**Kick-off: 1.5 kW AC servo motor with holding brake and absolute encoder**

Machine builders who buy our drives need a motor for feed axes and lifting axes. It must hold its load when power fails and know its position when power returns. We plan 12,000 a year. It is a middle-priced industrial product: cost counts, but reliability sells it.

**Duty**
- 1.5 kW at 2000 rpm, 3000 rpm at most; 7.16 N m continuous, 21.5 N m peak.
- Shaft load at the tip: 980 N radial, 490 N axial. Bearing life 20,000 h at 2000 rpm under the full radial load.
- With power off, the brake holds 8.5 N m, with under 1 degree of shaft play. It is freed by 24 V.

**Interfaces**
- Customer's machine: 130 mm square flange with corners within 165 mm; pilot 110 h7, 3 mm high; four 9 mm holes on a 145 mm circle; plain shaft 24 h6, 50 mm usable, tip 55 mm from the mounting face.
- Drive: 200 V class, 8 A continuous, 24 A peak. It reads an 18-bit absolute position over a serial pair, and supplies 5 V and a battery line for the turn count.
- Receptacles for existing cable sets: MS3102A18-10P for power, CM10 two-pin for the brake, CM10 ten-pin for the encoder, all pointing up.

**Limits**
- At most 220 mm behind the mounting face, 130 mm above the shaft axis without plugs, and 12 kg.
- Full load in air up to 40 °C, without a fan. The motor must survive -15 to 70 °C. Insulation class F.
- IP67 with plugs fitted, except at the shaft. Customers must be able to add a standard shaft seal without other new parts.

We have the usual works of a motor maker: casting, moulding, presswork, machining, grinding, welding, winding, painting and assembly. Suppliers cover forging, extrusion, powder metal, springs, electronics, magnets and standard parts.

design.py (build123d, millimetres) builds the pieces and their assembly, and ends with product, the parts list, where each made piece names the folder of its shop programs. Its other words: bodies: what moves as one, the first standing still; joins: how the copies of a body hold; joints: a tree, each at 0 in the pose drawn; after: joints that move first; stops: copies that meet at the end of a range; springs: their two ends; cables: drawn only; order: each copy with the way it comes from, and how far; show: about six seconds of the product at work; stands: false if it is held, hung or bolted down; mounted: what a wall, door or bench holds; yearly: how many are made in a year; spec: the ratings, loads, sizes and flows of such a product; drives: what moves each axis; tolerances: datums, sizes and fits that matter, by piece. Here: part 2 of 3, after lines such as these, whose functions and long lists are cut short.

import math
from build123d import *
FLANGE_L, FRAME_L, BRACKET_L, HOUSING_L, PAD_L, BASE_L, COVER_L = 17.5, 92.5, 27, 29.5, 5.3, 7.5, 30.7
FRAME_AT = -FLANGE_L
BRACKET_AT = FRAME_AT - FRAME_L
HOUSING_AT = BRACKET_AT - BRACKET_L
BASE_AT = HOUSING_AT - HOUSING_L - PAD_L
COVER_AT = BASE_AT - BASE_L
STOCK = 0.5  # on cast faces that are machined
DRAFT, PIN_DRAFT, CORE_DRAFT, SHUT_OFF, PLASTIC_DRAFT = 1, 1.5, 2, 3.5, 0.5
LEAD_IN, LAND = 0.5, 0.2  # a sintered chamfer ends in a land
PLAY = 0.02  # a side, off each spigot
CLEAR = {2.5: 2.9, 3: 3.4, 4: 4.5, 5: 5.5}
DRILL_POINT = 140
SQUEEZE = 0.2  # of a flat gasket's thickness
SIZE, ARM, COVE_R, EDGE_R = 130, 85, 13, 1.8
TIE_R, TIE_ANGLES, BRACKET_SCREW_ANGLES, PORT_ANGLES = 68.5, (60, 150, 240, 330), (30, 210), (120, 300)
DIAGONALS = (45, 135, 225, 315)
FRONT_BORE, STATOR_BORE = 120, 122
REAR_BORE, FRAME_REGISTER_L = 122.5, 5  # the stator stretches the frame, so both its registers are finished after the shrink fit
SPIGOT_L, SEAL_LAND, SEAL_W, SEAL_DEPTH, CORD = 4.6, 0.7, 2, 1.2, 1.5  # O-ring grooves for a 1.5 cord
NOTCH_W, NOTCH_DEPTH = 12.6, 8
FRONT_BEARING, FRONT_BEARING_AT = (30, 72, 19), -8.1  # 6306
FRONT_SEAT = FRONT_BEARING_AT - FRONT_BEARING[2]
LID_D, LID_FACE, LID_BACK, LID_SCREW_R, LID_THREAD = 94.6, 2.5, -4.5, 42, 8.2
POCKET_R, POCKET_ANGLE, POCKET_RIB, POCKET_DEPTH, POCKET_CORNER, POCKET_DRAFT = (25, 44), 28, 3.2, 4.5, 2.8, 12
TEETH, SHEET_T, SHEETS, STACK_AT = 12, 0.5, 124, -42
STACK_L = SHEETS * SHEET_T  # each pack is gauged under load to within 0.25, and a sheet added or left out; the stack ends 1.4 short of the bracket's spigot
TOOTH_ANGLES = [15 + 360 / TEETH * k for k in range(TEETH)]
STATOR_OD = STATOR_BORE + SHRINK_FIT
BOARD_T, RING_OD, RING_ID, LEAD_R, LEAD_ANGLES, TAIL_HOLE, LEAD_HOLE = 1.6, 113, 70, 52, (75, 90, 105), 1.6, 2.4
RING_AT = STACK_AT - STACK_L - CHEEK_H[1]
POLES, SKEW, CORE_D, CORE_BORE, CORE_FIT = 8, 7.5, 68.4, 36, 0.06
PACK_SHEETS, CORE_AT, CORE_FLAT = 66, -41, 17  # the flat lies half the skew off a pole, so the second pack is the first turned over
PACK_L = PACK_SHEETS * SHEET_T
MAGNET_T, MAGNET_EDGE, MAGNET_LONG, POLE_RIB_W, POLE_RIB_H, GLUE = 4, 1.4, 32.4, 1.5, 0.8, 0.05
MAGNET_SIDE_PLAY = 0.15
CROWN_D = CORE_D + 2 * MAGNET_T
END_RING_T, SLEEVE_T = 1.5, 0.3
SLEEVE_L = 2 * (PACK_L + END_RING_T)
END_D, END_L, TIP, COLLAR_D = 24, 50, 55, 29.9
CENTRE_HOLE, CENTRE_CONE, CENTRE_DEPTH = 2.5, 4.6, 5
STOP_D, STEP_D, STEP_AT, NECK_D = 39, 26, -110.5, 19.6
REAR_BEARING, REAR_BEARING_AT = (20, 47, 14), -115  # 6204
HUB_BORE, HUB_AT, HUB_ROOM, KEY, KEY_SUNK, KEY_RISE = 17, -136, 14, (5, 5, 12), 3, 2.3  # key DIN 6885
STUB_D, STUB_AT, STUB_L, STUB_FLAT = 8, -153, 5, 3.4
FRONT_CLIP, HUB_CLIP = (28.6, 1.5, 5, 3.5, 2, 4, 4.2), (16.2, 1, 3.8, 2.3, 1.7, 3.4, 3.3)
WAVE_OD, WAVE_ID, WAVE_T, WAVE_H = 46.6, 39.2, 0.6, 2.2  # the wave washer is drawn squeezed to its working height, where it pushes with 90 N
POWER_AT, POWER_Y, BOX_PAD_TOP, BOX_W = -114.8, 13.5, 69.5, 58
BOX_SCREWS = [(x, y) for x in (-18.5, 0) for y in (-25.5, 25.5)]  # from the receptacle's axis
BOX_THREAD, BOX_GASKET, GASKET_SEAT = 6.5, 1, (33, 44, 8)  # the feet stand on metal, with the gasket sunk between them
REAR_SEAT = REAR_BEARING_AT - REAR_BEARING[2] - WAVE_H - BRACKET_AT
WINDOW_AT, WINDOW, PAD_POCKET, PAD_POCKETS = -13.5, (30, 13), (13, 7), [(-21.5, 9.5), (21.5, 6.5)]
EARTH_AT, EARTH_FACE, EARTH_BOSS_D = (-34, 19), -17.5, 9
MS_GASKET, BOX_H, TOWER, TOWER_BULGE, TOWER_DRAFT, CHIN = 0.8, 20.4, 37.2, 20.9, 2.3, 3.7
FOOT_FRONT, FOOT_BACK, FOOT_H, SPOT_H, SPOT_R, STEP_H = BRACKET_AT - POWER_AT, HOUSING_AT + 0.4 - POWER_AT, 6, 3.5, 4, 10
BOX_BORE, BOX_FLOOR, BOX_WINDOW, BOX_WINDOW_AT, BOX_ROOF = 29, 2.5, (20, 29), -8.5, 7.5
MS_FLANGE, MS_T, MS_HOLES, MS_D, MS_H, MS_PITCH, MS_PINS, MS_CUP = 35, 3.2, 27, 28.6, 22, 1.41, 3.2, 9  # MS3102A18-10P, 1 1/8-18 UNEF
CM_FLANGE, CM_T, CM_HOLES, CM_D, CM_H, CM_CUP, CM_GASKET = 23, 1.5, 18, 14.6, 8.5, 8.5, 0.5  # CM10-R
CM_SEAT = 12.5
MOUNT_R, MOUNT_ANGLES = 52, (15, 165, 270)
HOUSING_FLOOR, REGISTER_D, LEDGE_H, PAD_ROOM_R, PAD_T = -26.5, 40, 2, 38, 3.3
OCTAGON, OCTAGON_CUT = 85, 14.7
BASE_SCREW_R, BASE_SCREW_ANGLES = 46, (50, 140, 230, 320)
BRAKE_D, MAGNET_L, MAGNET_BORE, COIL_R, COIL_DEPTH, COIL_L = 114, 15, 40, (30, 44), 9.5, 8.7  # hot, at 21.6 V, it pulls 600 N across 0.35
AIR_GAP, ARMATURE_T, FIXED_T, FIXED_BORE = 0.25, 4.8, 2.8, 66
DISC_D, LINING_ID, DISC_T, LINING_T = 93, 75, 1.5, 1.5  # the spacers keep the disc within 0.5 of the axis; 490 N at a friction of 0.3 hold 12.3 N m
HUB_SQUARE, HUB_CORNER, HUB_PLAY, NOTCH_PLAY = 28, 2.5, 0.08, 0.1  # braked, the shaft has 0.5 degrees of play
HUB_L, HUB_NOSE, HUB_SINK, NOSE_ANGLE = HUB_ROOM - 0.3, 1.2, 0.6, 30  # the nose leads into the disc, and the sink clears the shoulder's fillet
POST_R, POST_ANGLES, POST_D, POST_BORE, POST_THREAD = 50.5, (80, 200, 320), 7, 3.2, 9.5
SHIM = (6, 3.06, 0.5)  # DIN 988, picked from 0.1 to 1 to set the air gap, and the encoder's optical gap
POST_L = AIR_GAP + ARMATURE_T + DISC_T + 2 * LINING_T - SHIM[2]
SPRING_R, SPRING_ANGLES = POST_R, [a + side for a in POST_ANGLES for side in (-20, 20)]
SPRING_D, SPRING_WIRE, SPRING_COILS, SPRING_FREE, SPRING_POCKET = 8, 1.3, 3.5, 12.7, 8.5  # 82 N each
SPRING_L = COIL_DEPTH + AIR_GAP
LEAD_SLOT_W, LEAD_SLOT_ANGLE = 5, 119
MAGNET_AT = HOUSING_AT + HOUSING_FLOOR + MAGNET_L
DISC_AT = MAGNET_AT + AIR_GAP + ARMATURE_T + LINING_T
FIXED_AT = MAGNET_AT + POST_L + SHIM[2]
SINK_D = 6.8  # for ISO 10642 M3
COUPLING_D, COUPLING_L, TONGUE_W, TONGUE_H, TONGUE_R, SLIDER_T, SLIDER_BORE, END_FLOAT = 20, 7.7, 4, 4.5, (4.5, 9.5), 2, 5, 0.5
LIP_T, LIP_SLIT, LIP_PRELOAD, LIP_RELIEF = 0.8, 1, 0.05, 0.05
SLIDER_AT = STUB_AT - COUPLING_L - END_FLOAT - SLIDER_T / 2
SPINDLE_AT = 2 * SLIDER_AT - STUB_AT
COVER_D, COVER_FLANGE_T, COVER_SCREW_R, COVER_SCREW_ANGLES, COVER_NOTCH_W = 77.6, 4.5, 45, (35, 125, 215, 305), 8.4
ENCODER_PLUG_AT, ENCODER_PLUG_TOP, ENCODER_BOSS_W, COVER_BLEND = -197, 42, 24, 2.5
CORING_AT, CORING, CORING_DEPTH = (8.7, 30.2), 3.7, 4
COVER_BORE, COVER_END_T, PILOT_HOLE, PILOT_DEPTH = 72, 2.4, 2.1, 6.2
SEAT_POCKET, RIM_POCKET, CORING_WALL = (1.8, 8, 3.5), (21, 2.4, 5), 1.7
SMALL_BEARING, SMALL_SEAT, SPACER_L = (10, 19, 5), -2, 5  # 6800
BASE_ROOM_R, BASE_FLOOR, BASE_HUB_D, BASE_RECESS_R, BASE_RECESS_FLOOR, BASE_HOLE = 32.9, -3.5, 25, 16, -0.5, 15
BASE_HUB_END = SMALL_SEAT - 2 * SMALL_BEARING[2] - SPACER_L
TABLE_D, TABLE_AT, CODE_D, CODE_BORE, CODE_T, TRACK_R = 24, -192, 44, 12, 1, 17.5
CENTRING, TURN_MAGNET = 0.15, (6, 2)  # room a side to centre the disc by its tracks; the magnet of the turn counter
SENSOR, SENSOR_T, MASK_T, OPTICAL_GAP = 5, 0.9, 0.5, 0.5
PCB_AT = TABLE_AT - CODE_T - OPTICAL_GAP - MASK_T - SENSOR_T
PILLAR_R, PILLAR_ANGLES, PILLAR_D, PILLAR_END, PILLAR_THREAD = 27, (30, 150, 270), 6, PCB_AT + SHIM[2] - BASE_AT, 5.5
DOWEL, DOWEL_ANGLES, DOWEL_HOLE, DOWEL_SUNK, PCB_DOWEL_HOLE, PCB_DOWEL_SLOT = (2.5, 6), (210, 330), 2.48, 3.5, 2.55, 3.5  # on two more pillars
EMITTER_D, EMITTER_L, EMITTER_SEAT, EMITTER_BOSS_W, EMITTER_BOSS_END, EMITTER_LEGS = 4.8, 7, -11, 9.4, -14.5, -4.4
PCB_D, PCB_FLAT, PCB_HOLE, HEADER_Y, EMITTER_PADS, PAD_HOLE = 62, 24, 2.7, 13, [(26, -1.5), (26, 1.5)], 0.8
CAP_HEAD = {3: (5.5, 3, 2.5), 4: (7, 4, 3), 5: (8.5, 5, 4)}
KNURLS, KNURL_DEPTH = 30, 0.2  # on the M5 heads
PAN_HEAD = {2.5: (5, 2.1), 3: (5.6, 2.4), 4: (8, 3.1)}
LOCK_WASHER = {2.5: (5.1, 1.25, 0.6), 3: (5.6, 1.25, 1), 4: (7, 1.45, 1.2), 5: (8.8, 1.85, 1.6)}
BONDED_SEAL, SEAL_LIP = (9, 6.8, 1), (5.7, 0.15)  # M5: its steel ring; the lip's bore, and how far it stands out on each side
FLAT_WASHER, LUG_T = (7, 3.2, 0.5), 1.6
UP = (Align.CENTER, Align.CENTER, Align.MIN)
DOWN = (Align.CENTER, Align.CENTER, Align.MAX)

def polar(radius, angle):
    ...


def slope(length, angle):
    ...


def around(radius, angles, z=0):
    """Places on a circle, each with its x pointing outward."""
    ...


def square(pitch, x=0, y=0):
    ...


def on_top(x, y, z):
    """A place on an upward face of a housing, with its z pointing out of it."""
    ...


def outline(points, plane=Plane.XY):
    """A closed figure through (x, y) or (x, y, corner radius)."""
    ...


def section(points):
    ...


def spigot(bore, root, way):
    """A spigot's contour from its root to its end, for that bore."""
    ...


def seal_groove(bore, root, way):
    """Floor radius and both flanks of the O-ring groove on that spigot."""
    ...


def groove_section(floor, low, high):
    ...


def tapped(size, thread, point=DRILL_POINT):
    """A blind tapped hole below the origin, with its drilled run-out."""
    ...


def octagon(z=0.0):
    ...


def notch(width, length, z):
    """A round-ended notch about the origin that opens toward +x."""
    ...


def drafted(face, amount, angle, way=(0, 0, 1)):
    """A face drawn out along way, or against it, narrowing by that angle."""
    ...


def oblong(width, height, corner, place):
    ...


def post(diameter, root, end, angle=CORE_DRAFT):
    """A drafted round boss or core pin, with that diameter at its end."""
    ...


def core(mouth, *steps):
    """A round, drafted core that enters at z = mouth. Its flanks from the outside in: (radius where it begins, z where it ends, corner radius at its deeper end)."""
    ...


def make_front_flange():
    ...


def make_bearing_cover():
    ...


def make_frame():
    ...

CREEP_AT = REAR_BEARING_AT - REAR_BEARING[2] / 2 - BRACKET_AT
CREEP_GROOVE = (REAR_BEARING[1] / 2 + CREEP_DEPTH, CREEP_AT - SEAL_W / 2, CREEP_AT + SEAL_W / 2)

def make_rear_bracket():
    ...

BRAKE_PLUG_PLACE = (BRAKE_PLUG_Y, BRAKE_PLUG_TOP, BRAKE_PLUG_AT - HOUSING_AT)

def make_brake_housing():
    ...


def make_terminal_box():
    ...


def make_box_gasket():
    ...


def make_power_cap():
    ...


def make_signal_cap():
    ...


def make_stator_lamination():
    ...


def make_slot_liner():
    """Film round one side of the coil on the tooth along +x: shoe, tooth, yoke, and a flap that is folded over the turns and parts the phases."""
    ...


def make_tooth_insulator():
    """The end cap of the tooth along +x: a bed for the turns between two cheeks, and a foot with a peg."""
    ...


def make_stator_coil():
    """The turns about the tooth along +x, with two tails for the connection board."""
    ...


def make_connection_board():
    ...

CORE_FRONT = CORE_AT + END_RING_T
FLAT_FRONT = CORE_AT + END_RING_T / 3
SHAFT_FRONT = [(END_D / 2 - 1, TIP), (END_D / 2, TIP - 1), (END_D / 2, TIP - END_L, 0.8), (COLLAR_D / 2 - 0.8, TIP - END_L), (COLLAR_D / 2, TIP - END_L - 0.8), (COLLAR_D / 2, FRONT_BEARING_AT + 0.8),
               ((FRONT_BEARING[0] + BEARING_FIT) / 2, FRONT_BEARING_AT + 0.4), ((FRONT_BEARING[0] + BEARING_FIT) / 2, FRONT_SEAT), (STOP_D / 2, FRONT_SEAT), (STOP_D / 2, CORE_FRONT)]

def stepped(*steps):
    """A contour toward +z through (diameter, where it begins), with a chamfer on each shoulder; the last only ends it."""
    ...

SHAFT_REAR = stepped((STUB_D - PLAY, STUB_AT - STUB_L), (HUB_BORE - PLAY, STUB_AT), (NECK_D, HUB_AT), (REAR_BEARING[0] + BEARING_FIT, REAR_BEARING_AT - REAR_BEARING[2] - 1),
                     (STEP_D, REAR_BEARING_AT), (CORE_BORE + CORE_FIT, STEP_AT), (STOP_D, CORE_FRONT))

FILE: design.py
CLIP_GROOVES = [(FRONT_CLIP[0] / 2, FRONT_BEARING_AT, FRONT_BEARING_AT + FRONT_CLIP[1] + 0.1), (HUB_CLIP[0] / 2, HUB_AT - HUB_ROOM - HUB_CLIP[1] - 0.1, HUB_AT - HUB_ROOM)]
KEY_AT = HUB_AT - HUB_L / 2


def make_shaft():
    cone = (CENTRE_CONE - CENTRE_HOLE) / 2 / slope(1, 30)
    centre = [(0, TIP - CENTRE_DEPTH - slope(CENTRE_HOLE / 2, 90 - DRILL_POINT / 2)), (CENTRE_HOLE / 2, TIP - CENTRE_DEPTH), (CENTRE_HOLE / 2, TIP - cone), (CENTRE_CONE / 2, TIP)]
    with BuildPart() as shaft:
        revolve(section([*centre, *SHAFT_FRONT, *SHAFT_REAR[::-1], (0, STUB_AT - STUB_L)]), Axis.Z)
        for groove in CLIP_GROOVES:
            revolve(groove_section(*groove), Axis.Z, mode=Mode.SUBTRACT)
        with BuildSketch(Plane(on_top(0, HUB_BORE / 2, KEY_AT))):
            SlotOverall(KEY[2], KEY[0])
        extrude(amount=-KEY_SUNK, mode=Mode.SUBTRACT)
        with Locations((0, STUB_FLAT, STUB_AT)):
            Box(STUB_D, STUB_D, STUB_L, align=(Align.CENTER, Align.MIN, Align.MAX), mode=Mode.SUBTRACT)
        with Locations((0, CORE_FLAT, FLAT_FRONT)):
            Box(CORE_BORE, CORE_BORE, FLAT_FRONT - STEP_AT, align=(Align.CENTER, Align.MIN, Align.MAX), mode=Mode.SUBTRACT)
    return shaft.part


def core_bore():
    with BuildSketch() as bore:
        Circle(CORE_BORE / 2)
        split(bisect_by=Plane.XZ.offset(-CORE_FLAT - PLAY))
    return bore.sketch.face()


def make_rotor_lamination():
    with BuildPart() as sheet:
        with BuildSketch():
            Circle(CORE_D / 2)
            with PolarLocations(CORE_D / 2, POLES, 180 / POLES - SKEW / 2):
                Rectangle(2 * POLE_RIB_H, POLE_RIB_W)
            add(core_bore(), mode=Mode.SUBTRACT)
        extrude(amount=SHEET_T)
    return sheet.part


def make_magnet():
    """A crowned segment about +x, thick in the middle and thin at its edges."""
    seat = CORE_D / 2 + GLUE
    half = 180 / POLES - math.degrees((POLE_RIB_W / 2 + MAGNET_SIDE_PLAY) / seat)
    with BuildPart() as magnet:
        with BuildSketch():
            with BuildLine():
                low = ThreePointArc(polar(seat, -half), (seat, 0), polar(seat, half))
                high = ThreePointArc(polar(seat + MAGNET_EDGE, -half), (CROWN_D / 2 - GLUE, 0), polar(seat + MAGNET_EDGE, half))
                Line(low @ 0, high @ 0)
                Line(low @ 1, high @ 1)
            make_face()
        extrude(amount=MAGNET_LONG / 2, both=True)
    return magnet.part


def ring(outside, bore, length):
    with BuildPart() as part:
        with BuildSketch():
            Circle(outside / 2)
            Circle(bore / 2, mode=Mode.SUBTRACT)
        extrude(amount=length)
    return part.part


def make_balance_ring():
    return ring(CROWN_D - 2 * GLUE, CORE_BORE, END_RING_T)


def make_rotor_sleeve():
    with BuildPart() as sleeve:
        add(ring(CROWN_D + 2 * SLEEVE_T, CROWN_D, SLEEVE_L))
    return sleeve.part


# ======== brake

def brake_pockets():
    """The coil's groove, the slot for its leads and the springs' pockets, all on one level."""
    with BuildSketch() as pockets:
        Circle(COIL_R[1])
        Circle(COIL_R[0], mode=Mode.SUBTRACT)
        with Locations(*around(SPRING_R, SPRING_ANGLES)):
            Circle(SPRING_POCKET / 2)
        with Locations(*around(SPRING_R, [LEAD_SLOT_ANGLE])):
            Rectangle(20, LEAD_SLOT_W)
        Circle(BRAKE_D / 2, mode=Mode.INTERSECT)
    return pockets.sketch


def brake_body_blank(stock=0.0):
    rim, back = BRAKE_D / 2, -MAGNET_L
    with BuildPart() as blank:
        revolve(section([(MAGNET_BORE / 2, stock), (rim, stock), (rim, back + LEAD_IN), (rim - LAND, back + LEAD_IN), (rim - LAND - LEAD_IN, back), (MAGNET_BORE / 2, back)]), Axis.Z)
        extrude(brake_pockets(), COIL_DEPTH, both=True, mode=Mode.SUBTRACT)
    return blank.part


def make_brake_body():
    with BuildPart() as body:
        add(brake_body_blank())
        with Locations(*around(POST_R, POST_ANGLES)):
            add(tapped(3, POST_THREAD), mode=Mode.SUBTRACT)
        with Locations(*[p * Rot(180, 0, 0) for p in around(MOUNT_R, MOUNT_ANGLES, -MAGNET_L)]):
            add(tapped(5, POST_THREAD), mode=Mode.SUBTRACT)
    return body.part


def make_brake_coil():
    return ring(2 * COIL_R[1] - 0.2, 2 * COIL_R[0] + 0.2, COIL_L)


def make_potting():
    return ring(2 * COIL_R[1], 2 * COIL_R[0], COIL_DEPTH - COIL_L - 0.2)


def make_brake_spring():
    return ring(SPRING_D, SPRING_D - 2 * SPRING_WIRE, SPRING_L)


def make_brake_spacer():
    return ring(POST_D, POST_BORE, POST_L)


def make_shim():
    return ring(*SHIM)


def make_brake_armature():
    with BuildPart() as armature:
        add(ring(BRAKE_D, MAGNET_BORE, ARMATURE_T))
        with Locations(*around(POST_R, POST_ANGLES)):
            add(Solid.extrude(notch(POST_D + NOTCH_PLAY, 10, 0), (0, 0, ARMATURE_T)), mode=Mode.SUBTRACT)
    return armature.part


def make_brake_plate():
    with BuildPart() as plate:
        add(ring(BRAKE_D, FIXED_BORE, FIXED_T))
        with Locations(*around(POST_R, POST_ANGLES, FIXED_T)):
            CounterSinkHole(CLEAR[3] / 2, SINK_D / 2, counter_sink_angle=90)
    return plate.part

def make_brake_disc():
    with BuildPart() as disc:
        with BuildSketch():
            Circle(DISC_D / 2)
            RectangleRounded(HUB_SQUARE + HUB_PLAY, HUB_SQUARE + HUB_PLAY, HUB_CORNER, mode=Mode.SUBTRACT)
        extrude(amount=DISC_T)
    return disc.part


def make_brake_lining():
    return ring(DISC_D, LINING_ID, LINING_T)


def hub_bore(stock=0.0):
    with BuildSketch() as bore:
        Circle(HUB_BORE / 2 - stock)
        Rectangle(KEY[0], HUB_BORE / 2 + KEY_RISE, align=(Align.CENTER, Align.MIN))
    return bore.sketch.face()


def make_brake_hub():
    nose, sink = (v / slope(1, NOSE_ANGLE) for v in (HUB_NOSE, HUB_SINK))
    with BuildPart() as hub:
        extrude(oblong(HUB_SQUARE, HUB_SQUARE, HUB_CORNER, Pos(0, 0, -nose)), 2 * nose - HUB_L)
        for z, rise in ((-nose, nose), (nose - HUB_L, -nose)):
            add(drafted(oblong(HUB_SQUARE, HUB_SQUARE, HUB_CORNER, Pos(0, 0, z)), rise, NOSE_ANGLE))
        extrude(hub_bore(), HUB_L, both=True, mode=Mode.SUBTRACT)
        r = HUB_BORE / 2
        revolve(section([(0, 0), (r + HUB_SINK, 0), (r, -sink), (r, sink - HUB_L), (r + HUB_SINK, -HUB_L), (0, -HUB_L)]), Axis.Z, mode=Mode.SUBTRACT)
    return hub.part


# ======== encoder

def coupling_bore():
    with BuildSketch() as bore:
        Circle(STUB_D / 2)
        split(bisect_by=Plane.XZ.offset(-STUB_FLAT - PLAY))
    return bore.sketch.face()


def coupling_hub_blank(stock=0.0):
    w, floor = TONGUE_W / 2 - stock, TONGUE_H - COUPLING_L
    slot = [(w, floor), (w, LEAD_IN - COUPLING_L), (w + LEAD_IN, -COUPLING_L)]
    with BuildPart() as hub:
        Cylinder(COUPLING_D / 2, COUPLING_L, align=DOWN)
        extrude(coupling_bore(), COUPLING_L, both=True, mode=Mode.SUBTRACT)
        revolve(section([(0, 0), (STUB_D / 2 + LAND + LEAD_IN, 0), (STUB_D / 2 + LAND, -LEAD_IN), (0, -LEAD_IN)]), Axis.Z, mode=Mode.SUBTRACT)
        extrude(outline([*slot, *[(-y, z) for y, z in slot[::-1]]], Plane.YZ), COUPLING_D, both=True, mode=Mode.SUBTRACT)
    return hub.part


def make_coupling_hub():
    return coupling_hub_blank()


def make_coupling_slider():
    w, root, top, lead = TONGUE_W / 2, SLIDER_T / 2, SLIDER_T / 2 + TONGUE_H, 0.3
    back = w - LIP_RELIEF - LIP_T
    tongue = outline([(-w, 0), (w - LIP_RELIEF, 0), (w - LIP_RELIEF, root), (w + LIP_PRELOAD, top - lead), (w + LIP_PRELOAD - lead / 2, top), (back + 0.05, top), (back, root, 0.3),
                      (back - LIP_SLIT, root, 0.3), (back - LIP_SLIT - 0.05, top), (lead - w, top), (-w, top - lead)], Plane.YZ)
    with BuildPart() as tongues:
        for x in (TONGUE_R[0], -TONGUE_R[1]):
            extrude(Pos(x, 0) * tongue, TONGUE_R[1] - TONGUE_R[0], dir=(1, 0, 0))
    with BuildPart() as slider:
        Cylinder(COUPLING_D / 2, SLIDER_T)
        add([tongues.part, Rot(0, 0, 90) * Rot(180, 0, 0) * tongues.part])
        Hole(SLIDER_BORE / 2)
    return slider.part


BASE_FRONT = [(OCTAGON / 2 + 16, 0), *spigot(REGISTER_D, 0, 1), (REGISTER_D / 2 - 5, SPIGOT_L)]
BASE_REAR = [(OCTAGON / 2 + 16, -BASE_L), *spigot(COVER_BORE - 0.1, -BASE_L, -1), (COVER_BORE / 2 - 4, -BASE_L - SPIGOT_L)]
BASE_BORE = [(SMALL_BEARING[1] / 2 + LEAD_IN, BASE_HUB_END - 1), ((SMALL_BEARING[1] + PLAY) / 2, BASE_HUB_END - 1 + LEAD_IN), ((SMALL_BEARING[1] + PLAY) / 2, SMALL_SEAT), (BASE_HOLE / 2 - 0.5, SMALL_SEAT)]


def base_recess():
    """The room for the coupling"""
    return core(SPIGOT_L + STOCK, (BASE_RECESS_R, BASE_RECESS_FLOOR, 1))


def encoder_base_casting():
    front, rear, hub_end = SPIGOT_L + STOCK, -BASE_L - SPIGOT_L - STOCK, BASE_BORE[0][1]
    with BuildPart() as casting:
        add(drafted(octagon(STOCK), -BASE_L - 2 * STOCK, DRAFT))
        add(post(REGISTER_D + 2 * STOCK, 0, front))
        add(post(COVER_BORE + 2 * STOCK, -BASE_L, rear))
        # hub, pillars for the board and seat of the emitter
        add(core(rear, (BASE_ROOM_R, BASE_FLOOR, 1.5)), mode=Mode.SUBTRACT)
        add(post(BASE_HUB_D, BASE_FLOOR, hub_end))
        with Locations(*around(PILLAR_R, PILLAR_ANGLES + DOWEL_ANGLES)):
            add(post(PILLAR_D, BASE_FLOOR, PILLAR_END - STOCK))
        add(drafted(Pos(-TRACK_R, 0) * notch(EMITTER_BOSS_W, TRACK_R - BASE_HUB_D / 2, BASE_FLOOR), EMITTER_BOSS_END - BASE_FLOOR, CORE_DRAFT))
        add([base_recess(), core(hub_end, (SMALL_BEARING[1] / 2 - STOCK, SMALL_SEAT - STOCK), (BASE_HOLE / 2, BASE_RECESS_FLOOR))], mode=Mode.SUBTRACT)
    return casting.part


def make_encoder_base():
    with BuildPart() as base:
        add(encoder_base_casting())
        for contour, far in ((BASE_FRONT, 10), (BASE_REAR, -15)):
            revolve(section([*contour, (contour[-1][0], far), (contour[0][0], far)]), Axis.Z, mode=Mode.SUBTRACT)
        split(bisect_by=Plane.XY.offset(PILLAR_END))
        revolve(section([(BASE_BORE[-1][0], BASE_BORE[0][1]), *BASE_BORE]), Axis.Z, mode=Mode.SUBTRACT)
        revolve(groove_section(*seal_groove(REGISTER_D, 0, 1)), Axis.Z, mode=Mode.SUBTRACT)
        revolve(groove_section(*seal_groove(COVER_BORE, -BASE_L, -1)), Axis.Z, mode=Mode.SUBTRACT)
        for radius, angles, hole in ((BASE_SCREW_R, BASE_SCREW_ANGLES, CLEAR[4]), (COVER_SCREW_R, COVER_SCREW_ANGLES, 3)):
            with Locations(*around(radius, angles)):
                Hole(hole / 2)
        with Locations(*[p * Rot(180, 0, 0) for p in around(PILLAR_R, PILLAR_ANGLES, PILLAR_END)]):
            add(tapped(2.5, PILLAR_THREAD), mode=Mode.SUBTRACT)
        with Locations(*around(PILLAR_R, DOWEL_ANGLES, PILLAR_END)):
            Cylinder(DOWEL_HOLE / 2, DOWEL_SUNK + 1, align=UP, mode=Mode.SUBTRACT)
        with Locations((-TRACK_R, 0, EMITTER_SEAT)):
            Cylinder(EMITTER_D / 2, EMITTER_L, align=DOWN, mode=Mode.SUBTRACT)
    return base.part


TABLE_Z = TABLE_AT - SPINDLE_AT
SPINDLE_FRONT = [(r, -z) for r, z in stepped((STUB_D - PLAY, -STUB_L), (SMALL_BEARING[0] - PLAY, 0), (12.5, SPINDLE_AT - BASE_AT - BASE_HUB_END), (TABLE_D, -TABLE_Z - 1.5), (0, -TABLE_Z))]
PILOT_R, SPINDLE_END = CODE_BORE / 2 - CENTRING, TABLE_Z - CODE_T - 0.5
SPINDLE_REAR = [(PILOT_R - 0.3, SPINDLE_END), (PILOT_R, SPINDLE_END + 0.3), (PILOT_R, TABLE_Z), (TABLE_D / 2, TABLE_Z)]
MAGNET_POCKET = TURN_MAGNET[0] + 2 * GLUE


def make_encoder_shaft():
    with BuildPart() as spindle:
        revolve(section([(0, STUB_L), *SPINDLE_FRONT, *SPINDLE_REAR[-2::-1], (0, SPINDLE_END)]), Axis.Z)
        with Locations((0, 0, SPINDLE_END)):
            Cylinder(MAGNET_POCKET / 2, TURN_MAGNET[1], align=UP, mode=Mode.SUBTRACT)
        with Locations((0, STUB_FLAT)):
            Box(STUB_D, STUB_D, STUB_L, align=(Align.CENTER, Align.MIN, Align.MIN), mode=Mode.SUBTRACT)
    return spindle.part


SPACER_D = (SMALL_BEARING[1] - 0.1, 16)


def make_bearing_spacer():
    return ring(*SPACER_D, SPACER_L)


def make_code_disc():
    return ring(CODE_D, CODE_BORE, CODE_T)  # its three tracks are a chrome pattern


def make_turn_magnet():
    with BuildPart() as magnet:
        Cylinder(TURN_MAGNET[0] / 2, TURN_MAGNET[1], align=UP)
    return magnet.part


def make_emitter():
    with BuildPart() as emitter:
        revolve(section([(0, 0), (EMITTER_D / 2 - GLUE, 0), (EMITTER_D / 2 - GLUE, -EMITTER_L, 2), (0, -EMITTER_L)]), Axis.Z)
        with Locations(*[(-EMITTER_D / 2, y / 2, EMITTER_LEGS) for _, y in EMITTER_PADS]):
            Box(2, 0.6, 0.6)
    return emitter.part


def plate(width, thickness):
    with BuildPart() as part:
        Box(width, width, thickness, align=DOWN)
    return part.part


def make_photo_sensor():
    return plate(SENSOR, SENSOR_T)


def make_mask():
    return plate(SENSOR - 0.4, MASK_T)


def make_encoder_board():
    with BuildPart() as board:
        with BuildSketch():
            Circle(PCB_D / 2)
            split(bisect_by=Plane.XZ.offset(-PCB_FLAT))
            with Locations(*around(PILLAR_R, PILLAR_ANGLES)):
                Circle(PCB_HOLE / 2, mode=Mode.SUBTRACT)
            with Locations(polar(PILLAR_R, DOWEL_ANGLES[1])):
                Circle(PCB_DOWEL_HOLE / 2, mode=Mode.SUBTRACT)
            with Locations(polar(PILLAR_R, DOWEL_ANGLES[0])):
                SlotOverall(PCB_DOWEL_SLOT, PCB_DOWEL_HOLE, mode=Mode.SUBTRACT)
            with Locations(*EMITTER_PADS):
                Circle(PAD_HOLE / 2, mode=Mode.SUBTRACT)
        extrude(amount=BOARD_T)
    return board.part


HEADER, PLUG = (10.75, 4.05, 4.25), (8.75, 5.7, 3)  # JST GH, six ways


def make_board_header():
    with BuildPart() as header:
        Box(*HEADER, align=UP)
        with Locations((0, 1, HEADER[2] / 2)):
            Box(PLUG[0], HEADER[1], PLUG[2], mode=Mode.SUBTRACT)
        with Locations((PLUG[0] / 2, 0, (HEADER[2] + PLUG[2]) / 2)):
            Box(1.6, HEADER[1], 1.6)  # the key
    return header.part


def make_harness_plug():
    with BuildPart() as plug:
        Box(PLUG[0] + 2 * PLAY, *PLUG[1:], align=(Align.CENTER, Align.MIN, Align.CENTER))
        with Locations((PLUG[0] / 2, 0, PLUG[2] / 2)):
            Box(1.7, 2 * PLUG[1], 1.7, mode=Mode.SUBTRACT)
    return plug.part


ENCODER_PLUG_PLACE = (0, ENCODER_PLUG_TOP, ENCODER_PLUG_AT - COVER_AT)


def cover_room():
    """The inside of the encoder cover, and a pocket in its rim"""
    floor = COVER_END_T - COVER_L
    with BuildPart() as room:
        revolve(section([(0, 0), (COVER_BORE / 2 + LEAD_IN, 0), (COVER_BORE / 2, -LEAD_IN), (COVER_BORE / 2, -SPIGOT_L + 0.4), (COVER_BORE / 2 - slope(floor, 0.7), floor, 1), (0, floor)]), Axis.Z)
        for side in (-1, 1):
            add(drafted(oblong(CORING + 2 * CORING_WALL, 14, 1.2, Pos(side * CORING_AT[0], CORING_AT[1] - CORING / 2 - CORING_WALL + 7, floor)), CORING_DEPTH + CORING_WALL - COVER_END_T, DRAFT), mode=Mode.SUBTRACT)
        add(drafted(oblong(*RIM_POCKET[:2], 1, Pos(0, ENCODER_PLUG_TOP - 2.8)), -RIM_POCKET[2], DRAFT))
    return room.part


def cover_pins():
    """The receptacle's hole, the pilot holes of its screws, and pockets between them under the gasket"""
    seat = on_top(*ENCODER_PLUG_PLACE)
    pockets = [seat * p * drafted(oblong(*SEAT_POCKET[:2], 0.8, Pos()), -SEAT_POCKET[2], DRAFT) for p in around(CM_HOLES / 2 + 0.2, range(0, 360, 90))]
    return [*pockets, seat * drafted(oblong(CM_SEAT + 0.5, CM_SEAT + 0.5, 5, Pos()), -8, DRAFT), *[seat * Pos(*p) * post(PILOT_HOLE - 0.1, 0, -PILOT_DEPTH, DRAFT) for p in square(CM_HOLES)]]


def make_encoder_cover():
    with BuildSketch() as plan:
        Circle(COVER_D / 2)
        Rectangle(ENCODER_BOSS_W + 0.8, ENCODER_PLUG_TOP + 2 * COVER_BLEND + 1, align=(Align.CENTER, Align.MIN))
        fillet([v for v in plan.vertices() if v.Y > COVER_D / 4], COVER_BLEND + 1)
    with BuildPart() as cover:
        add(drafted(plan.sketch.face(), -COVER_L, DRAFT))
        fillet(cover.faces().sort_by(Axis.Z)[0].edges(), COVER_BLEND)
        split(bisect_by=Plane.XZ.offset(-ENCODER_PLUG_TOP))
        add(drafted(octagon(), -COVER_FLANGE_T, DRAFT))
        add([cover_room(), *cover_pins()], mode=Mode.SUBTRACT)
        for side in (-1, 1):
            add(drafted(oblong(CORING, CORING, 0.3, Pos(side * CORING_AT[0], CORING_AT[1], -COVER_L)), CORING_DEPTH, DRAFT), mode=Mode.SUBTRACT)
        with Locations(*around(BASE_SCREW_R, BASE_SCREW_ANGLES)):
            add(drafted(notch(COVER_NOTCH_W, 10, -COVER_FLANGE_T), COVER_FLANGE_T, 3), mode=Mode.SUBTRACT)
        with Locations(*around(COVER_SCREW_R, COVER_SCREW_ANGLES)):
            add(post(CLEAR[3], -COVER_FLANGE_T, 0, DRAFT), mode=Mode.SUBTRACT)
    return cover.part


# ======== bought parts

POWER_PINS = dict(zip("DCBA", square(2 * MS_PINS)))  # MS insert 18-10: A to D run clockwise from the key, on the mating face


def make_power_receptacle():
    crests = [p for k in range(11) for z in [MS_H - 2.4 - k * MS_PITCH] for p in ((MS_D / 2, z), (MS_D / 2 - 0.7, z - 0.55), (MS_D / 2, z - 1.1))]
    with BuildPart() as receptacle:
        with BuildSketch():
            RectangleRounded(MS_FLANGE, MS_FLANGE, 4)
            with Locations(*square(MS_HOLES)):
                Circle(1.6, mode=Mode.SUBTRACT)
        extrude(amount=MS_T)
        revolve(section([(0, -5), (12.5, -5), (12.5, MS_T), (MS_D / 2, MS_T), *crests[::-1], (MS_D / 2, MS_H - 0.6), (MS_D / 2 - 0.6, MS_H), (12.2, MS_H), (12.2, 7), (0, 7)]), Axis.Z)
        with Locations((12, 0, 7)):
            Box(2, 1.6, MS_H - 8, align=UP)  # the key
        with Locations(*[(x, y, -MS_CUP) for x, y in POWER_PINS.values()]):
            Cylinder(1.8, 5, align=UP)
            Cylinder(1.2, MS_CUP + MS_H - 2, align=UP)
    return receptacle.part


BRAKE_PINS = [(-1.3, 0), (1.3, 0)]
ENCODER_PINS = [(x, y) for y, xs in ((-2, (-2, 0, 2)), (0, (-3, -1, 1, 3)), (2, (-2, 0, 2))) for x in xs]  # 1 to 10


def small_receptacle(pins):
    with BuildPart() as receptacle:
        with BuildSketch():
            RectangleRounded(CM_FLANGE, CM_FLANGE, 2.5)
            with Locations(*square(CM_HOLES)):
                Circle(CLEAR[2.5] / 2, mode=Mode.SUBTRACT)
        extrude(amount=CM_T)
        revolve(section([(0, 2.5 - CM_CUP), (5.5, 2.5 - CM_CUP), (5.5, CM_T), (CM_D / 2, CM_T), (CM_D / 2, CM_H - 0.4), (CM_D / 2 - 0.4, CM_H), (6, CM_H), (6, 2), (0, 2)]), Axis.Z)
        with Locations((5.8, 0, 2)):
            Box(1.2, 1.2, CM_H - 3, align=UP)  # the key
        with Locations(*[(x, y, -CM_CUP) for x, y in pins]):
            Cylinder(0.5, CM_CUP + CM_H - 1.5, align=UP)
    return receptacle.part


def make_brake_receptacle():
    return small_receptacle(BRAKE_PINS)


def make_encoder_receptacle():
    return small_receptacle(ENCODER_PINS)


def make_flange_gasket(width, pitch, bore, thickness):
    with BuildPart() as gasket:
        with BuildSketch():
            RectangleRounded(width, width, (width - pitch) / 2)
            Circle(bore / 2, mode=Mode.SUBTRACT)
            with Locations(*square(pitch)):
                Circle(1.55, mode=Mode.SUBTRACT)
        extrude(amount=thickness)
    return gasket.part


def race(sizes, gap=0.0):
    """Where a bearing's rings meet: the row of balls is a bead on the outer ring, in the inner ring's groove"""
    bore, outside, width = sizes
    r, depth, half = bore / 2 + 0.16 * (outside - bore) + gap, 0.04 * (outside - bore), 0.08 * (outside - bore) - gap
    return [(r, 0), (r, width / 2 - half), (r - depth, width / 2 - half, 0.9 * depth - gap), (r - depth, width / 2 + half, 0.9 * depth - gap), (r, width / 2 + half), (r, width)]


def make_inner_ring(sizes):
    with BuildPart() as inner:
        revolve(section([(sizes[0] / 2, 0), *race(sizes), (sizes[0] / 2, sizes[2])]), Axis.Z)
    return inner.part


def make_outer_ring(sizes):
    with BuildPart() as outer:
        revolve(section([(sizes[1] / 2, 0), *race(sizes, 0.04), (sizes[1] / 2, sizes[2])]), Axis.Z)
        chamfer(outer.edges().filter_by(GeomType.CIRCLE).group_by(SortBy.RADIUS)[-1], 0.3)
    return outer.part


def seal_size(bore):
    return round(bore - 2 * SEAL_DEPTH - 0.3, 1)


CREEP_RING = round(2 * (CREEP_GROOVE[0] - CORD), 1)


def make_o_ring(size):
    with BuildPart() as seal:
        Torus((size + CORD) / 2, CORD / 2)
    return seal.part


def make_wave_washer():
    wave = (WAVE_H - WAVE_T) / 2
    rims = [Edge.make_spline([(*polar(d / 2, a), wave + wave * math.cos(math.radians(3 * a))) for a in range(0, 360, 10)], periodic=True) for d in (WAVE_ID, WAVE_OD)]
    with BuildPart() as washer:
        extrude(Face.make_surface_from_curves(*rims), amount=WAVE_T, dir=(0, 0, 1))
    return washer.part


def make_circlip(groove, thickness, lug, back, hole, wide, gap):
    inner, across = groove / 2, (gap + wide) / 2
    with BuildPart() as clip:
        with BuildSketch() as flat:
            with Locations((0, 0.2 * back)):
                Circle(inner + 0.8 * back)
            with Locations((-across, -0.6 * inner), (across, -0.6 * inner)):
                Rectangle(wide, inner + lug, align=(Align.CENTER, Align.MAX))
            Circle(inner + lug, mode=Mode.INTERSECT)
            Circle(inner, mode=Mode.SUBTRACT)
            Rectangle(gap, inner + 2 * lug, align=(Align.CENTER, Align.MAX), mode=Mode.SUBTRACT)
            fillet(flat.vertices(), 0.15 * back)
            down = math.sqrt((inner + lug - hole) ** 2 - across ** 2)
            with Locations((-across, -down), (across, -down)):
                Circle(hole / 2, mode=Mode.SUBTRACT)
        extrude(amount=thickness)
    return clip.part


def make_key():
    with BuildPart() as key:
        with BuildSketch():
            SlotOverall(KEY[2], KEY[0])
        extrude(amount=KEY[1])
        chamfer(key.edges().filter_by(Plane.XY), 0.3)
    return key.part


def make_earth_lug():
    with BuildPart() as lug:
        extrude(outline([(-4, -4, 3.9), (4, -4), (7, -2), (7, 2), (4, 4), (-4, 4, 3.9)]), LUG_T)
        Hole(4.3 / 2)
        with BuildSketch(Plane.YZ.offset(6.5)):
            with Locations((0, 2.1)):
                Circle(2.1)
        extrude(amount=7.5)
        with BuildSketch(Plane.YZ.offset(14)):
            with Locations((0, 2.1)):
                Circle(1.3)
        extrude(amount=-7, mode=Mode.SUBTRACT)
    return lug.part


def shank(size, length):
    return [(0, -length), (0.38 * size, -length), (size / 2, 0.12 * size - length)]


def make_cap_screw(size, length):
    head, height, key = CAP_HEAD[size]
    with BuildPart() as screw:
        revolve(section([*shank(size, length), (size / 2, 0), (head / 2, 0), (head / 2, 0.9 * height), (0.45 * head, height), (0, height)]), Axis.Z)
        with BuildSketch(Plane.XY.offset(height)):
            RegularPolygon(key / 2, 6, major_radius=False)
        extrude(amount=-0.55 * height, mode=Mode.SUBTRACT)
        if size == 5:
            with BuildSketch(Plane.XY.offset(height)):
                with PolarLocations(head / 2, KNURLS):
                    RegularPolygon(KNURL_DEPTH, 4)
            extrude(amount=-0.8 * height, mode=Mode.SUBTRACT)
    return screw.part


def make_pan_screw(size, length, pointed=False):
    head, height = PAN_HEAD[size]
    tip = [(0, -length), (0.1 * size, -length), (size / 2, 0.8 * size - length)] if pointed else shank(size, length)
    with BuildPart() as screw:
        revolve(section([*tip, (size / 2, 0), (head / 2, 0), (head / 2, height, 0.55 * height), (0, height)]), Axis.Z)
        with Locations((0, 0, height)):
            for turn in (0, 90):
                Box(0.55 * head, 0.13 * head, 0.55 * height, rotation=(0, 0, turn), align=DOWN, mode=Mode.SUBTRACT)
    return screw.part


def make_plate_screw():
    with BuildPart() as screw:
        revolve(section([*shank(3, 20), (1.5, -1.86), (3.36, 0), (0, 0)]), Axis.Z)
        with BuildSketch():
            RegularPolygon(1, 6, major_radius=False)
        extrude(amount=-1.3, mode=Mode.SUBTRACT)
    return screw.part


def make_lock_washer(size):
    outside, width, thickness = LOCK_WASHER[size]
    with BuildPart() as washer:
        add(ring(outside, outside - 2 * width, thickness))
        with Locations(Location((outside / 2, 0, thickness / 2), (30, 0, 0))):
            Box(outside / 2 + 0.4, 0.25, 4 * thickness, mode=Mode.SUBTRACT)
    return washer.part


def make_flat_washer():
    return ring(*FLAT_WASHER)


def make_seal_ring():
    return ring(*BONDED_SEAL)


def make_seal_lip():
    (_, web, thickness), (bore, proud) = BONDED_SEAL, SEAL_LIP
    half = [(bore / 2, 0.3 * thickness), (bore / 2 + 0.15, -proud), (bore / 2 + 0.3, -proud), (web / 2, 0)]
    with BuildPart() as lip:
        revolve(section([*half, *[(r, thickness - z) for r, z in half[::-1]]]), Axis.Z)
    return lip.part


def make_dowel():
    with BuildPart() as dowel:
        Cylinder(DOWEL[0] / 2, DOWEL[1], align=UP)
        chamfer(dowel.edges().filter_by(GeomType.CIRCLE), DOWEL[0] / 10)
    return dowel.part


# ======== places

MOTOR = Pos(0, 0, SIZE / 2) * Location(Plane.YZ)
BACKWARD = Rot(0, 180, 0)


def at(z):
    return MOTOR * Pos(0, 0, z)


def seal_at(root, way):
    return at(root + way * (SEAL_LAND + SEAL_W / 2))


def rear_heads(radius, angles, z):
    return [MOTOR * p * BACKWARD for p in around(radius, angles, z)]


def lifted(places, height):
    return [p * Pos(0, 0, height) for p in places]


def under(place, gasket):
    """A gasket is drawn at its free thickness, into both faces that squeeze it."""
    return place * Pos(0, 0, gasket * (SQUEEZE / 2 - 1))


BOX = MOTOR * on_top(POWER_Y, BOX_PAD_TOP, POWER_AT)
POWER = BOX * Pos(0, 0, BOX_H + MS_GASKET * (1 - SQUEEZE))
BRAKE_PLUG = at(HOUSING_AT) * on_top(*BRAKE_PLUG_PLACE) * Pos(0, 0, CM_GASKET * (1 - SQUEEZE))
ENCODER_PLUG = at(COVER_AT) * on_top(*ENCODER_PLUG_PLACE) * Pos(0, 0, CM_GASKET * (1 - SQUEEZE))
PCB = at(PCB_AT) * BACKWARD
HARNESS_PLUG = PCB * Pos(0, HEADER_Y + 1 - HEADER[1] / 2, BOARD_T + HEADER[2] / 2)
EMITTER = at(BASE_AT + EMITTER_SEAT) * Pos(-TRACK_R, 0)
LUG = at(BRACKET_AT + EARTH_FACE) * Pos(*EARTH_AT) * Rot(0, 0, 90)
ROW_TURNS = (-SKEW / 2, SKEW / 2)
SMALL_BEARINGS = [at(BASE_AT + SMALL_SEAT - SMALL_BEARING[2]), at(BASE_AT + BASE_HUB_END)]

FLANGE_SCREWS = [MOTOR * p for p in around(TIE_R, TIE_ANGLES, -NOTCH_DEPTH)]
BRACKET_SCREWS = rear_heads(TIE_R, BRACKET_SCREW_ANGLES, HOUSING_AT)
TIE_SCREWS = rear_heads(TIE_R, TIE_ANGLES, HOUSING_AT - HOUSING_L)
BRAKE_SCREWS = rear_heads(MOUNT_R, MOUNT_ANGLES, HOUSING_AT - HOUSING_L)  # on bonded seals, as they pass the wall
BOARD_SCREWS = rear_heads(PILLAR_R, PILLAR_ANGLES, PCB_AT - BOARD_T)
LID_SCREWS = [MOTOR * p for p in around(LID_SCREW_R, DIAGONALS, LID_FACE - POCKET_DEPTH)]  # 0.8 N m: the cover bears on the bearing's ring alone
FOOT_SCREWS = [BOX * Pos(x, y, SPOT_H) for x, y in BOX_SCREWS]
POWER_SCREWS = [POWER * Pos(x, y, MS_T) for x, y in square(MS_HOLES)]
COVER_SCREWS = rear_heads(COVER_SCREW_R, COVER_SCREW_ANGLES, COVER_AT - COVER_FLANGE_T)
BRAKE_PLUG_SCREWS, ENCODER_PLUG_SCREWS = ([plug * Pos(x, y, CM_T) for x, y in square(CM_HOLES)] for plug in (BRAKE_PLUG, ENCODER_PLUG))

if __name__ == "__main__":
    stator_sheet, rotor_sheet, insulator, coil, magnet = make_stator_lamination(), make_rotor_lamination(), make_tooth_insulator(), make_stator_coil(), make_magnet()
    end_ring, lining, spring, spacer, coupling_hub, signal_cap = make_balance_ring(), make_brake_lining(), make_brake_spring(), make_brake_spacer(), make_coupling_hub(), make_signal_cap()
    small_inner, small_outer = make_inner_ring(SMALL_BEARING), make_outer_ring(SMALL_BEARING)
    liner, dowel = make_slot_liner(), make_dowel()
    small_gasket = make_flange_gasket(CM_FLANGE, CM_HOLES, CM_SEAT + 1, CM_GASKET)
    lock = {size: make_lock_washer(size) for size in LOCK_WASHER}
    cap = {name: make_cap_screw(*name) for name in ((5, 20), (5, 40), (5, 70), (5, 12), (4, 10), (4, 12), (3, 10))}
    pan = {name: make_pan_screw(*name) for name in ((3, 12), (2.5, 6), (2.5, 8, True), (4, 8))}
    plate_screw, flat_washer, shim, seal_ring, seal_lip = make_plate_screw(), make_flat_washer(), make_shim(), make_seal_ring(), make_seal_lip()
    lock_t = {size: sizes[2] for size, sizes in LOCK_WASHER.items()}
    assembly = Compound(children=[
        MOTOR * make_front_flange(),  # Front flange-1
        MOTOR * make_bearing_cover(),  # Bearing cover-1
        at(FRAME_AT) * make_frame(),  # Frame-1
        at(BRACKET_AT) * make_rear_bracket(),  # Rear bracket-1
        at(HOUSING_AT) * make_brake_housing(),  # Brake housing-1
        at(BASE_AT) * make_encoder_base(),  # Encoder base-1
        at(COVER_AT) * make_encoder_cover(),  # Encoder cover-1
        BOX * make_terminal_box(),  # Terminal box-1

        under(BOX, BOX_GASKET) * make_box_gasket(),  # Box gasket-1
        POWER * make_power_receptacle(),  # Power receptacle-1
        under(POWER, MS_GASKET) * make_flange_gasket(MS_FLANGE, MS_HOLES, BOX_BORE, MS_GASKET),  # Power gasket-1
        POWER * Pos(0, 0, MS_H) * make_power_cap(),  # Power cap-1
        BRAKE_PLUG * make_brake_receptacle(),  # Brake receptacle-1
        ENCODER_PLUG * make_encoder_receptacle(),  # Encoder receptacle-1
        *[under(p, CM_GASKET) * small_gasket for p in (BRAKE_PLUG, ENCODER_PLUG)],  # Signal gasket
        *[p * signal_cap for p in lifted((BRAKE_PLUG, ENCODER_PLUG), CM_H)],  # Signal cap
        *[at(STACK_AT - SHEET_T * (k + 1)) * stator_sheet for k in range(SHEETS)],  # Stator lamination
        *[at(STACK_AT - STACK_L / 2) * Rot(0, 0, a) * Rot(flip, 0, 0) * liner for flip in (0, 180) for a in TOOTH_ANGLES],  # Slot liner
        *[at(z) * Rot(0, 0, a) * Rot(flip, 0, 0) * insulator for z, flip in ((STACK_AT, 0), (STACK_AT - STACK_L, 180)) for a in TOOTH_ANGLES],  # Tooth insulator
        *[at(STACK_AT - STACK_L / 2) * Rot(0, 0, a) * coil for a in TOOTH_ANGLES],  # Stator coil
        at(RING_AT - BOARD_T) * make_connection_board(),  # Connection board-1
        LUG * make_earth_lug(),  # Earth lug-1
        MOTOR * make_shaft(),  # Shaft-1
        *[(at(CORE_AT - SHEET_T * (k + 1)) if k < PACK_SHEETS else at(CORE_AT - SHEET_T * k) * BACKWARD) * rotor_sheet for k in range(2 * PACK_SHEETS)],  # Rotor lamination
        *[at(CORE_AT - PACK_L * (row + 0.5)) * Rot(0, 0, turn + 360 / POLES * k) * magnet for row, turn in enumerate(ROW_TURNS) for k in range(POLES)],  # Magnet
        *[at(z) * end_ring for z in (CORE_AT, CORE_FRONT - SLEEVE_L)],  # Balance ring
        at(CORE_FRONT - SLEEVE_L) * make_rotor_sleeve(),  # Rotor sleeve-1
        at(FRONT_SEAT) * make_inner_ring(FRONT_BEARING),  # Front bearing inner ring-1
        at(FRONT_SEAT) * make_outer_ring(FRONT_BEARING),  # Front bearing outer ring-1
        at(FRONT_BEARING_AT) * make_circlip(*FRONT_CLIP),  # Bearing circlip-1
        at(REAR_BEARING_AT - REAR_BEARING[2]) * make_inner_ring(REAR_BEARING),  # Rear bearing inner ring-1
        at(REAR_BEARING_AT - REAR_BEARING[2]) * make_outer_ring(REAR_BEARING),  # Rear bearing outer ring-1
        at(BRACKET_AT + CREEP_AT) * make_o_ring(CREEP_RING),  # Bearing O-ring-1
        at(BRACKET_AT + REAR_SEAT) * make_wave_washer(),  # Wave washer-1
        MOTOR * on_top(0, HUB_BORE / 2 - KEY_SUNK, KEY_AT) * make_key(),  # Hub key-1
        at(HUB_AT) * make_brake_hub(),  # Brake hub-1
        at(HUB_AT - HUB_ROOM - HUB_CLIP[1]) * make_circlip(*HUB_CLIP),  # Hub circlip-1
        at(DISC_AT) * make_brake_disc(),  # Brake disc-1
        *[at(z) * lining for z in (DISC_AT - LINING_T, DISC_AT + DISC_T)],  # Brake lining
        at(MAGNET_AT) * make_brake_body(),  # Brake body-1
        at(MAGNET_AT - COIL_DEPTH) * make_brake_coil(),  # Brake coil-1
        at(MAGNET_AT - COIL_DEPTH + COIL_L) * make_potting(),  # Potting-1
        *[MOTOR * p * spring for p in around(SPRING_R, SPRING_ANGLES, MAGNET_AT - COIL_DEPTH)],  # Brake spring
        *[MOTOR * p * spacer for p in around(POST_R, POST_ANGLES, MAGNET_AT)],  # Brake spacer
        *[MOTOR * p * shim for p in around(POST_R, POST_ANGLES, MAGNET_AT + POST_L)],  # Brake shim
        at(MAGNET_AT + AIR_GAP) * make_brake_armature(),  # Brake armature-1
        at(FIXED_AT) * make_brake_plate(),  # Brake plate-1
        *[p * coupling_hub for p in (at(STUB_AT), at(SPINDLE_AT) * Rot(0, 0, 90) * BACKWARD)],  # Coupling hub
        at(SLIDER_AT) * make_coupling_slider(),  # Coupling slider-1
        at(SPINDLE_AT) * Rot(0, 0, 90) * make_encoder_shaft(),  # Encoder shaft-1
        *[p * small_inner for p in SMALL_BEARINGS],  # Encoder bearing inner ring
        *[p * small_outer for p in SMALL_BEARINGS],  # Encoder bearing outer ring
        SMALL_BEARINGS[0] * Pos(0, 0, -SPACER_L) * make_bearing_spacer(),  # Bearing spacer-1
        at(TABLE_AT - CODE_T) * make_code_disc(),  # Code disc-1
        at(SPINDLE_AT + SPINDLE_END) * make_turn_magnet(),  # Counter magnet-1
        *[MOTOR * p * dowel for p in around(PILLAR_R, DOWEL_ANGLES, BASE_AT + PILLAR_END + DOWEL_SUNK - DOWEL[1])],  # Board dowel
        *[MOTOR * p * shim for p in around(PILLAR_R, PILLAR_ANGLES, PCB_AT)],  # Board shim
        EMITTER * make_emitter(),  # Emitter-1
        PCB * make_encoder_board(),  # Encoder board-1
        PCB * Pos(TRACK_R, 0) * make_photo_sensor(),  # Photo sensor-1
        PCB * Pos(TRACK_R, 0, -SENSOR_T) * make_mask(),  # Mask-1
        PCB * Pos(0, HEADER_Y, BOARD_T) * make_board_header(),  # Board header-1
        HARNESS_PLUG * make_harness_plug(),  # Harness plug-1
        seal_at(FRAME_AT, -1) * make_o_ring(seal_size(FRONT_BORE)),  # Flange O-ring-1
        seal_at(BRACKET_AT, 1) * make_o_ring(seal_size(REAR_BORE)),  # Frame O-ring-1
        seal_at(HOUSING_AT, -1) * make_o_ring(seal_size(STATOR_BORE)),  # Bracket O-ring-1
        seal_at(BASE_AT, 1) * make_o_ring(seal_size(REGISTER_D)),  # Base O-ring-1
        seal_at(COVER_AT, -1) * make_o_ring(seal_size(COVER_BORE)),  # Cover O-ring-1
        *[p * lock[5] for p in FLANGE_SCREWS + BRACKET_SCREWS + TIE_SCREWS],  # Spring washer M5
        LUG * Pos(0, 0, LUG_T) * lock[4],  # Spring washer M4-1
        *[p * lock[3] for p in FOOT_SCREWS + POWER_SCREWS + lifted(COVER_SCREWS, FLAT_WASHER[2])],  # Spring washer M3
        *[p * lock[2.5] for p in BRAKE_PLUG_SCREWS + ENCODER_PLUG_SCREWS],  # Small spring washer
        *[p * seal_ring for p in BRAKE_SCREWS],  # Bonded seal ring
        *[p * seal_lip for p in BRAKE_SCREWS],  # Bonded seal lip
        *[p * flat_washer for p in COVER_SCREWS],  # Flat washer
        *[p * cap[5, 20] for p in lifted(FLANGE_SCREWS, lock_t[5])],  # Flange screw
        *[p * cap[5, 40] for p in lifted(BRACKET_SCREWS, lock_t[5])],  # Bracket screw
        *[p * cap[5, 70] for p in lifted(TIE_SCREWS, lock_t[5])],  # Tie screw
        *[p * cap[5, 12] for p in lifted(BRAKE_SCREWS, BONDED_SEAL[2])],  # Brake screw, thread lock
        *[p * cap[4, 10] for p in LID_SCREWS],  # Bearing cover screw, thread lock
        *[p * cap[4, 12] for p in rear_heads(BASE_SCREW_R, BASE_SCREW_ANGLES, COVER_AT)],  # Encoder screw, thread lock
        *[p * cap[3, 10] for p in lifted(FOOT_SCREWS + POWER_SCREWS, lock_t[3])],  # Box screw
        *[p * pan[3, 12] for p in lifted(COVER_SCREWS, FLAT_WASHER[2] + lock_t[3])],  # Cover screw
        *[p * pan[2.5, 6] for p in lifted(BRAKE_PLUG_SCREWS, lock_t[2.5])],  # Small screw
        *[p * pan[2.5, 6] for p in BOARD_SCREWS],  # Board screw, thread lock
        *[p * pan[2.5, 8, True] for p in lifted(ENCODER_PLUG_SCREWS, lock_t[2.5])],  # Tapping screw
        LUG * Pos(0, 0, LUG_T + lock_t[4]) * pan[4, 8],  # Earth screw-1
        *[MOTOR * p * plate_screw for p in around(POST_R, POST_ANGLES, FIXED_AT + FIXED_T)],  # Plate screw, thread lock
    ])


# ======== the product

FRONT, REAR, ABOVE = [1, 0, 0], [-1, 0, 0], [0, 0, 1]
ON_AXIS = [0, 0, SIZE / 2]


def spot(place, x=0, y=0, z=0):
    return [round(v, 2) for v in (place * Pos(x, y, z)).position]


def outward(angle):
    return [0, *polar(1, angle)]


def copies(name, first, last=None):
    return [f"{name}-{k}" for k in (range(first, last + 1) if last else range(1, first + 1))]


def put(names, way=None, travel=20, **more):
    return {"put": [names] if isinstance(names, str) else names, **({"from": way, "travel": travel} if way else {}), **more}


def lead(d, colour, *points):
    return {"d": d, "finish": f"{colour} plastic", "through": [["stator", point, way] for point, way in points]}


def made(folder, material, finish, **more):
    return {"folder": folder, "material": material, "finish": finish, **more}


def bought(name, finish, material=None, grams=None, **more):
    return {"bought": name, "finish": finish, **({"material": material} if material else {}), **({"grams": grams} if grams else {}), **more}


STATOR_SHEETS, ROTOR_SHEETS = copies("Stator lamination", SHEETS), copies("Rotor lamination", 2 * PACK_SHEETS)
PACKS, LINERS = (ROTOR_SHEETS[:PACK_SHEETS], ROTOR_SHEETS[PACK_SHEETS:]), copies("Slot liner", 2 * TEETH)
INSULATORS, COILS, MAGNETS = copies("Tooth insulator", 2 * TEETH), copies("Stator coil", TEETH), copies("Magnet", 2 * POLES)
BEARING_6306 = "ball bearing 6306-2RS C3, 30 x 72 x 19"
BEARING_6204 = "ball bearing 6204-2RZ C3, 20 x 47 x 14"  # its seals keep its grease off the brake
BEARING_6800 = "ball bearing 6800-2RZ, 10 x 19 x 5"  # their seals keep the brake's dust off the code disc
BONDED_SEAL_M5 = "bonded seal M5, 5.7 x 9 x 1, nitrile, self-centring"
BLACK, RED, ZINC = "black paint", "#d0241e plastic", "zinc steel"
RING_BACK = at(RING_AT - BOARD_T)
LEAD_BEND, HARNESS_FOLD, HARNESS_BEND, HARNESS_LANE, EARTH_WAY_R = 8, 3, 7, 1.5, 55


def bent(place, *moves):
    """The way of a lead that leaves a place along its z. A move is a straight length, or (turn about the lead, radius, angle) for a bend toward its x."""
    way = [place]
    for move in moves:
        if isinstance(move, tuple):
            turn, radius, angle = move
            start, steps = way[-1] * Rot(0, 0, turn), math.ceil(angle / 45)
            way += [start * Pos(radius, 0) * Rot(0, angle * k / steps, 0) * Pos(-radius, 0) for k in range(1, steps + 1)]
        else:
            way.append(way[-1] * Pos(0, 0, move))
    return [(spot(p), [round(v, 2) for v in p.z_axis.direction]) for p in way]


def power_lead(colour, window, pin, *way):
    """Along that way, then through that place of the bracket's window to a solder cup of the receptacle."""
    return lead(2.4, colour, *way, (spot(at(BRACKET_AT + WINDOW_AT), POWER_Y + window[0], SIZE / 2, window[1]), ABOVE),
                (spot(POWER, *POWER_PINS[pin], -MS_CUP), [0.65, 0, 0.75]))


def phase_way(angle):
    """Down from the connection board and up again: slack to lift the receptacle for soldering."""
    return bent(RING_BACK * Pos(*polar(LEAD_R, angle)) * BACKWARD, (-90, LEAD_BEND, 90), (-102, LEAD_BEND, 180))


def earth_way():
    """A loop of slack, then along the bracket's wall and up."""
    loop = bent(LUG * Pos(14, 0, 2.1) * Rot(0, 90, 0), 5, (-97, LEAD_BEND, 180), (-14, LEAD_BEND, 180), (7, LEAD_BEND, 45))
    side, top = (MOTOR * p * Rot(90, 0, 0) for p in around(EARTH_WAY_R, (115, 90), loop[-1][0][0]))
    return [*loop, *bent(side), *bent(top, LEAD_BEND, (0, LEAD_BEND, 45))]


def harness_way(x, pin):
    """Folded back over the board and round again: slack to lift the cover and pull the plug. Then in a lane of its own to that pin's solder cup."""
    *fold, (end, way) = bent(HARNESS_PLUG * Pos(x, PLUG[1]) * Rot(-90, 0, 0), (-90, HARNESS_FOLD, 180), 26, (-90, HARNESS_BEND + x, 180), 20)
    cup = ENCODER_PINS[pin - 1]
    return [*fold, (spot(Pos(*end), HARNESS_LANE + cup[0]), way), (spot(ENCODER_PLUG, *cup, -CM_CUP), ABOVE)]


def fit(diameter, z, size, position=None, ra=1.6):
    """A round seat about the shaft: its band on the size as drawn, and the zone of its axis."""
    return {"at": [diameter / 2, 0, z], "size": size, "ra": ra, **({"position": position} if position else {})}


def level(radius, z, place):
    return {"at": [radius, 0, z], "place": place}


def drawing(face, register, *features):
    """Datum A is the face that a piece seats on, and B the seat that centres it; each as (radius, z)."""
    return {"general": "ISO 2768-fK", "datums": [[r, 0, z] for r, z in (face, register)], "features": list(features)}


def spigot_land(bore, root, way):
    """Radius and middle of the band that centres a spigot."""
    return bore / 2 - PLAY, root + way * (SEAL_LAND + SEAL_W + SPIGOT_L - 0.4) / 2


def spigot_fits(bore, root, way, position=None):
    (radius, z), (floor, *flanks) = spigot_land(bore, root, way), seal_groove(bore, root, way)
    return fit(2 * radius, z, "h6", position), fit(2 * floor, sum(flanks) / 2, "h9")


FRONT_MIDDLE, REAR_MIDDLE, SMALL_MIDDLE = FRONT_SEAT + FRONT_BEARING[2] / 2, REAR_BEARING_AT - REAR_BEARING[2] / 2, SMALL_SEAT - SMALL_BEARING[2] / 2
PUNCHED_BORE = [-0.04, 0.03]  # 0.02 to 0.11 tight on the shaft
JOINT_R, STATOR_BACK = STATOR_BORE / 2 + 2, [*polar(STATOR_OD / 2, 7), SHEET_T / 2]

product = {
    "name": "AC servo motor 1.5 kW, 2000 rpm, with holding brake and absolute encoder",
    "yearly": 12000,
    "pieces": {
        "Front flange": made("front_flange", "aluminium A380", "machined aluminium"),  # its edges are painted black
        "Bearing cover": made("bearing_cover", "aluminium A380", "cast aluminium"),
        "Frame": made("frame", "aluminium 6063-T6", BLACK),  # ordered in temper T66, with a proof stress of 200 MPa at least
        "Rear bracket": made("rear_bracket", "aluminium A380", BLACK),
        "Brake housing": made("brake_housing", "aluminium A380", BLACK),
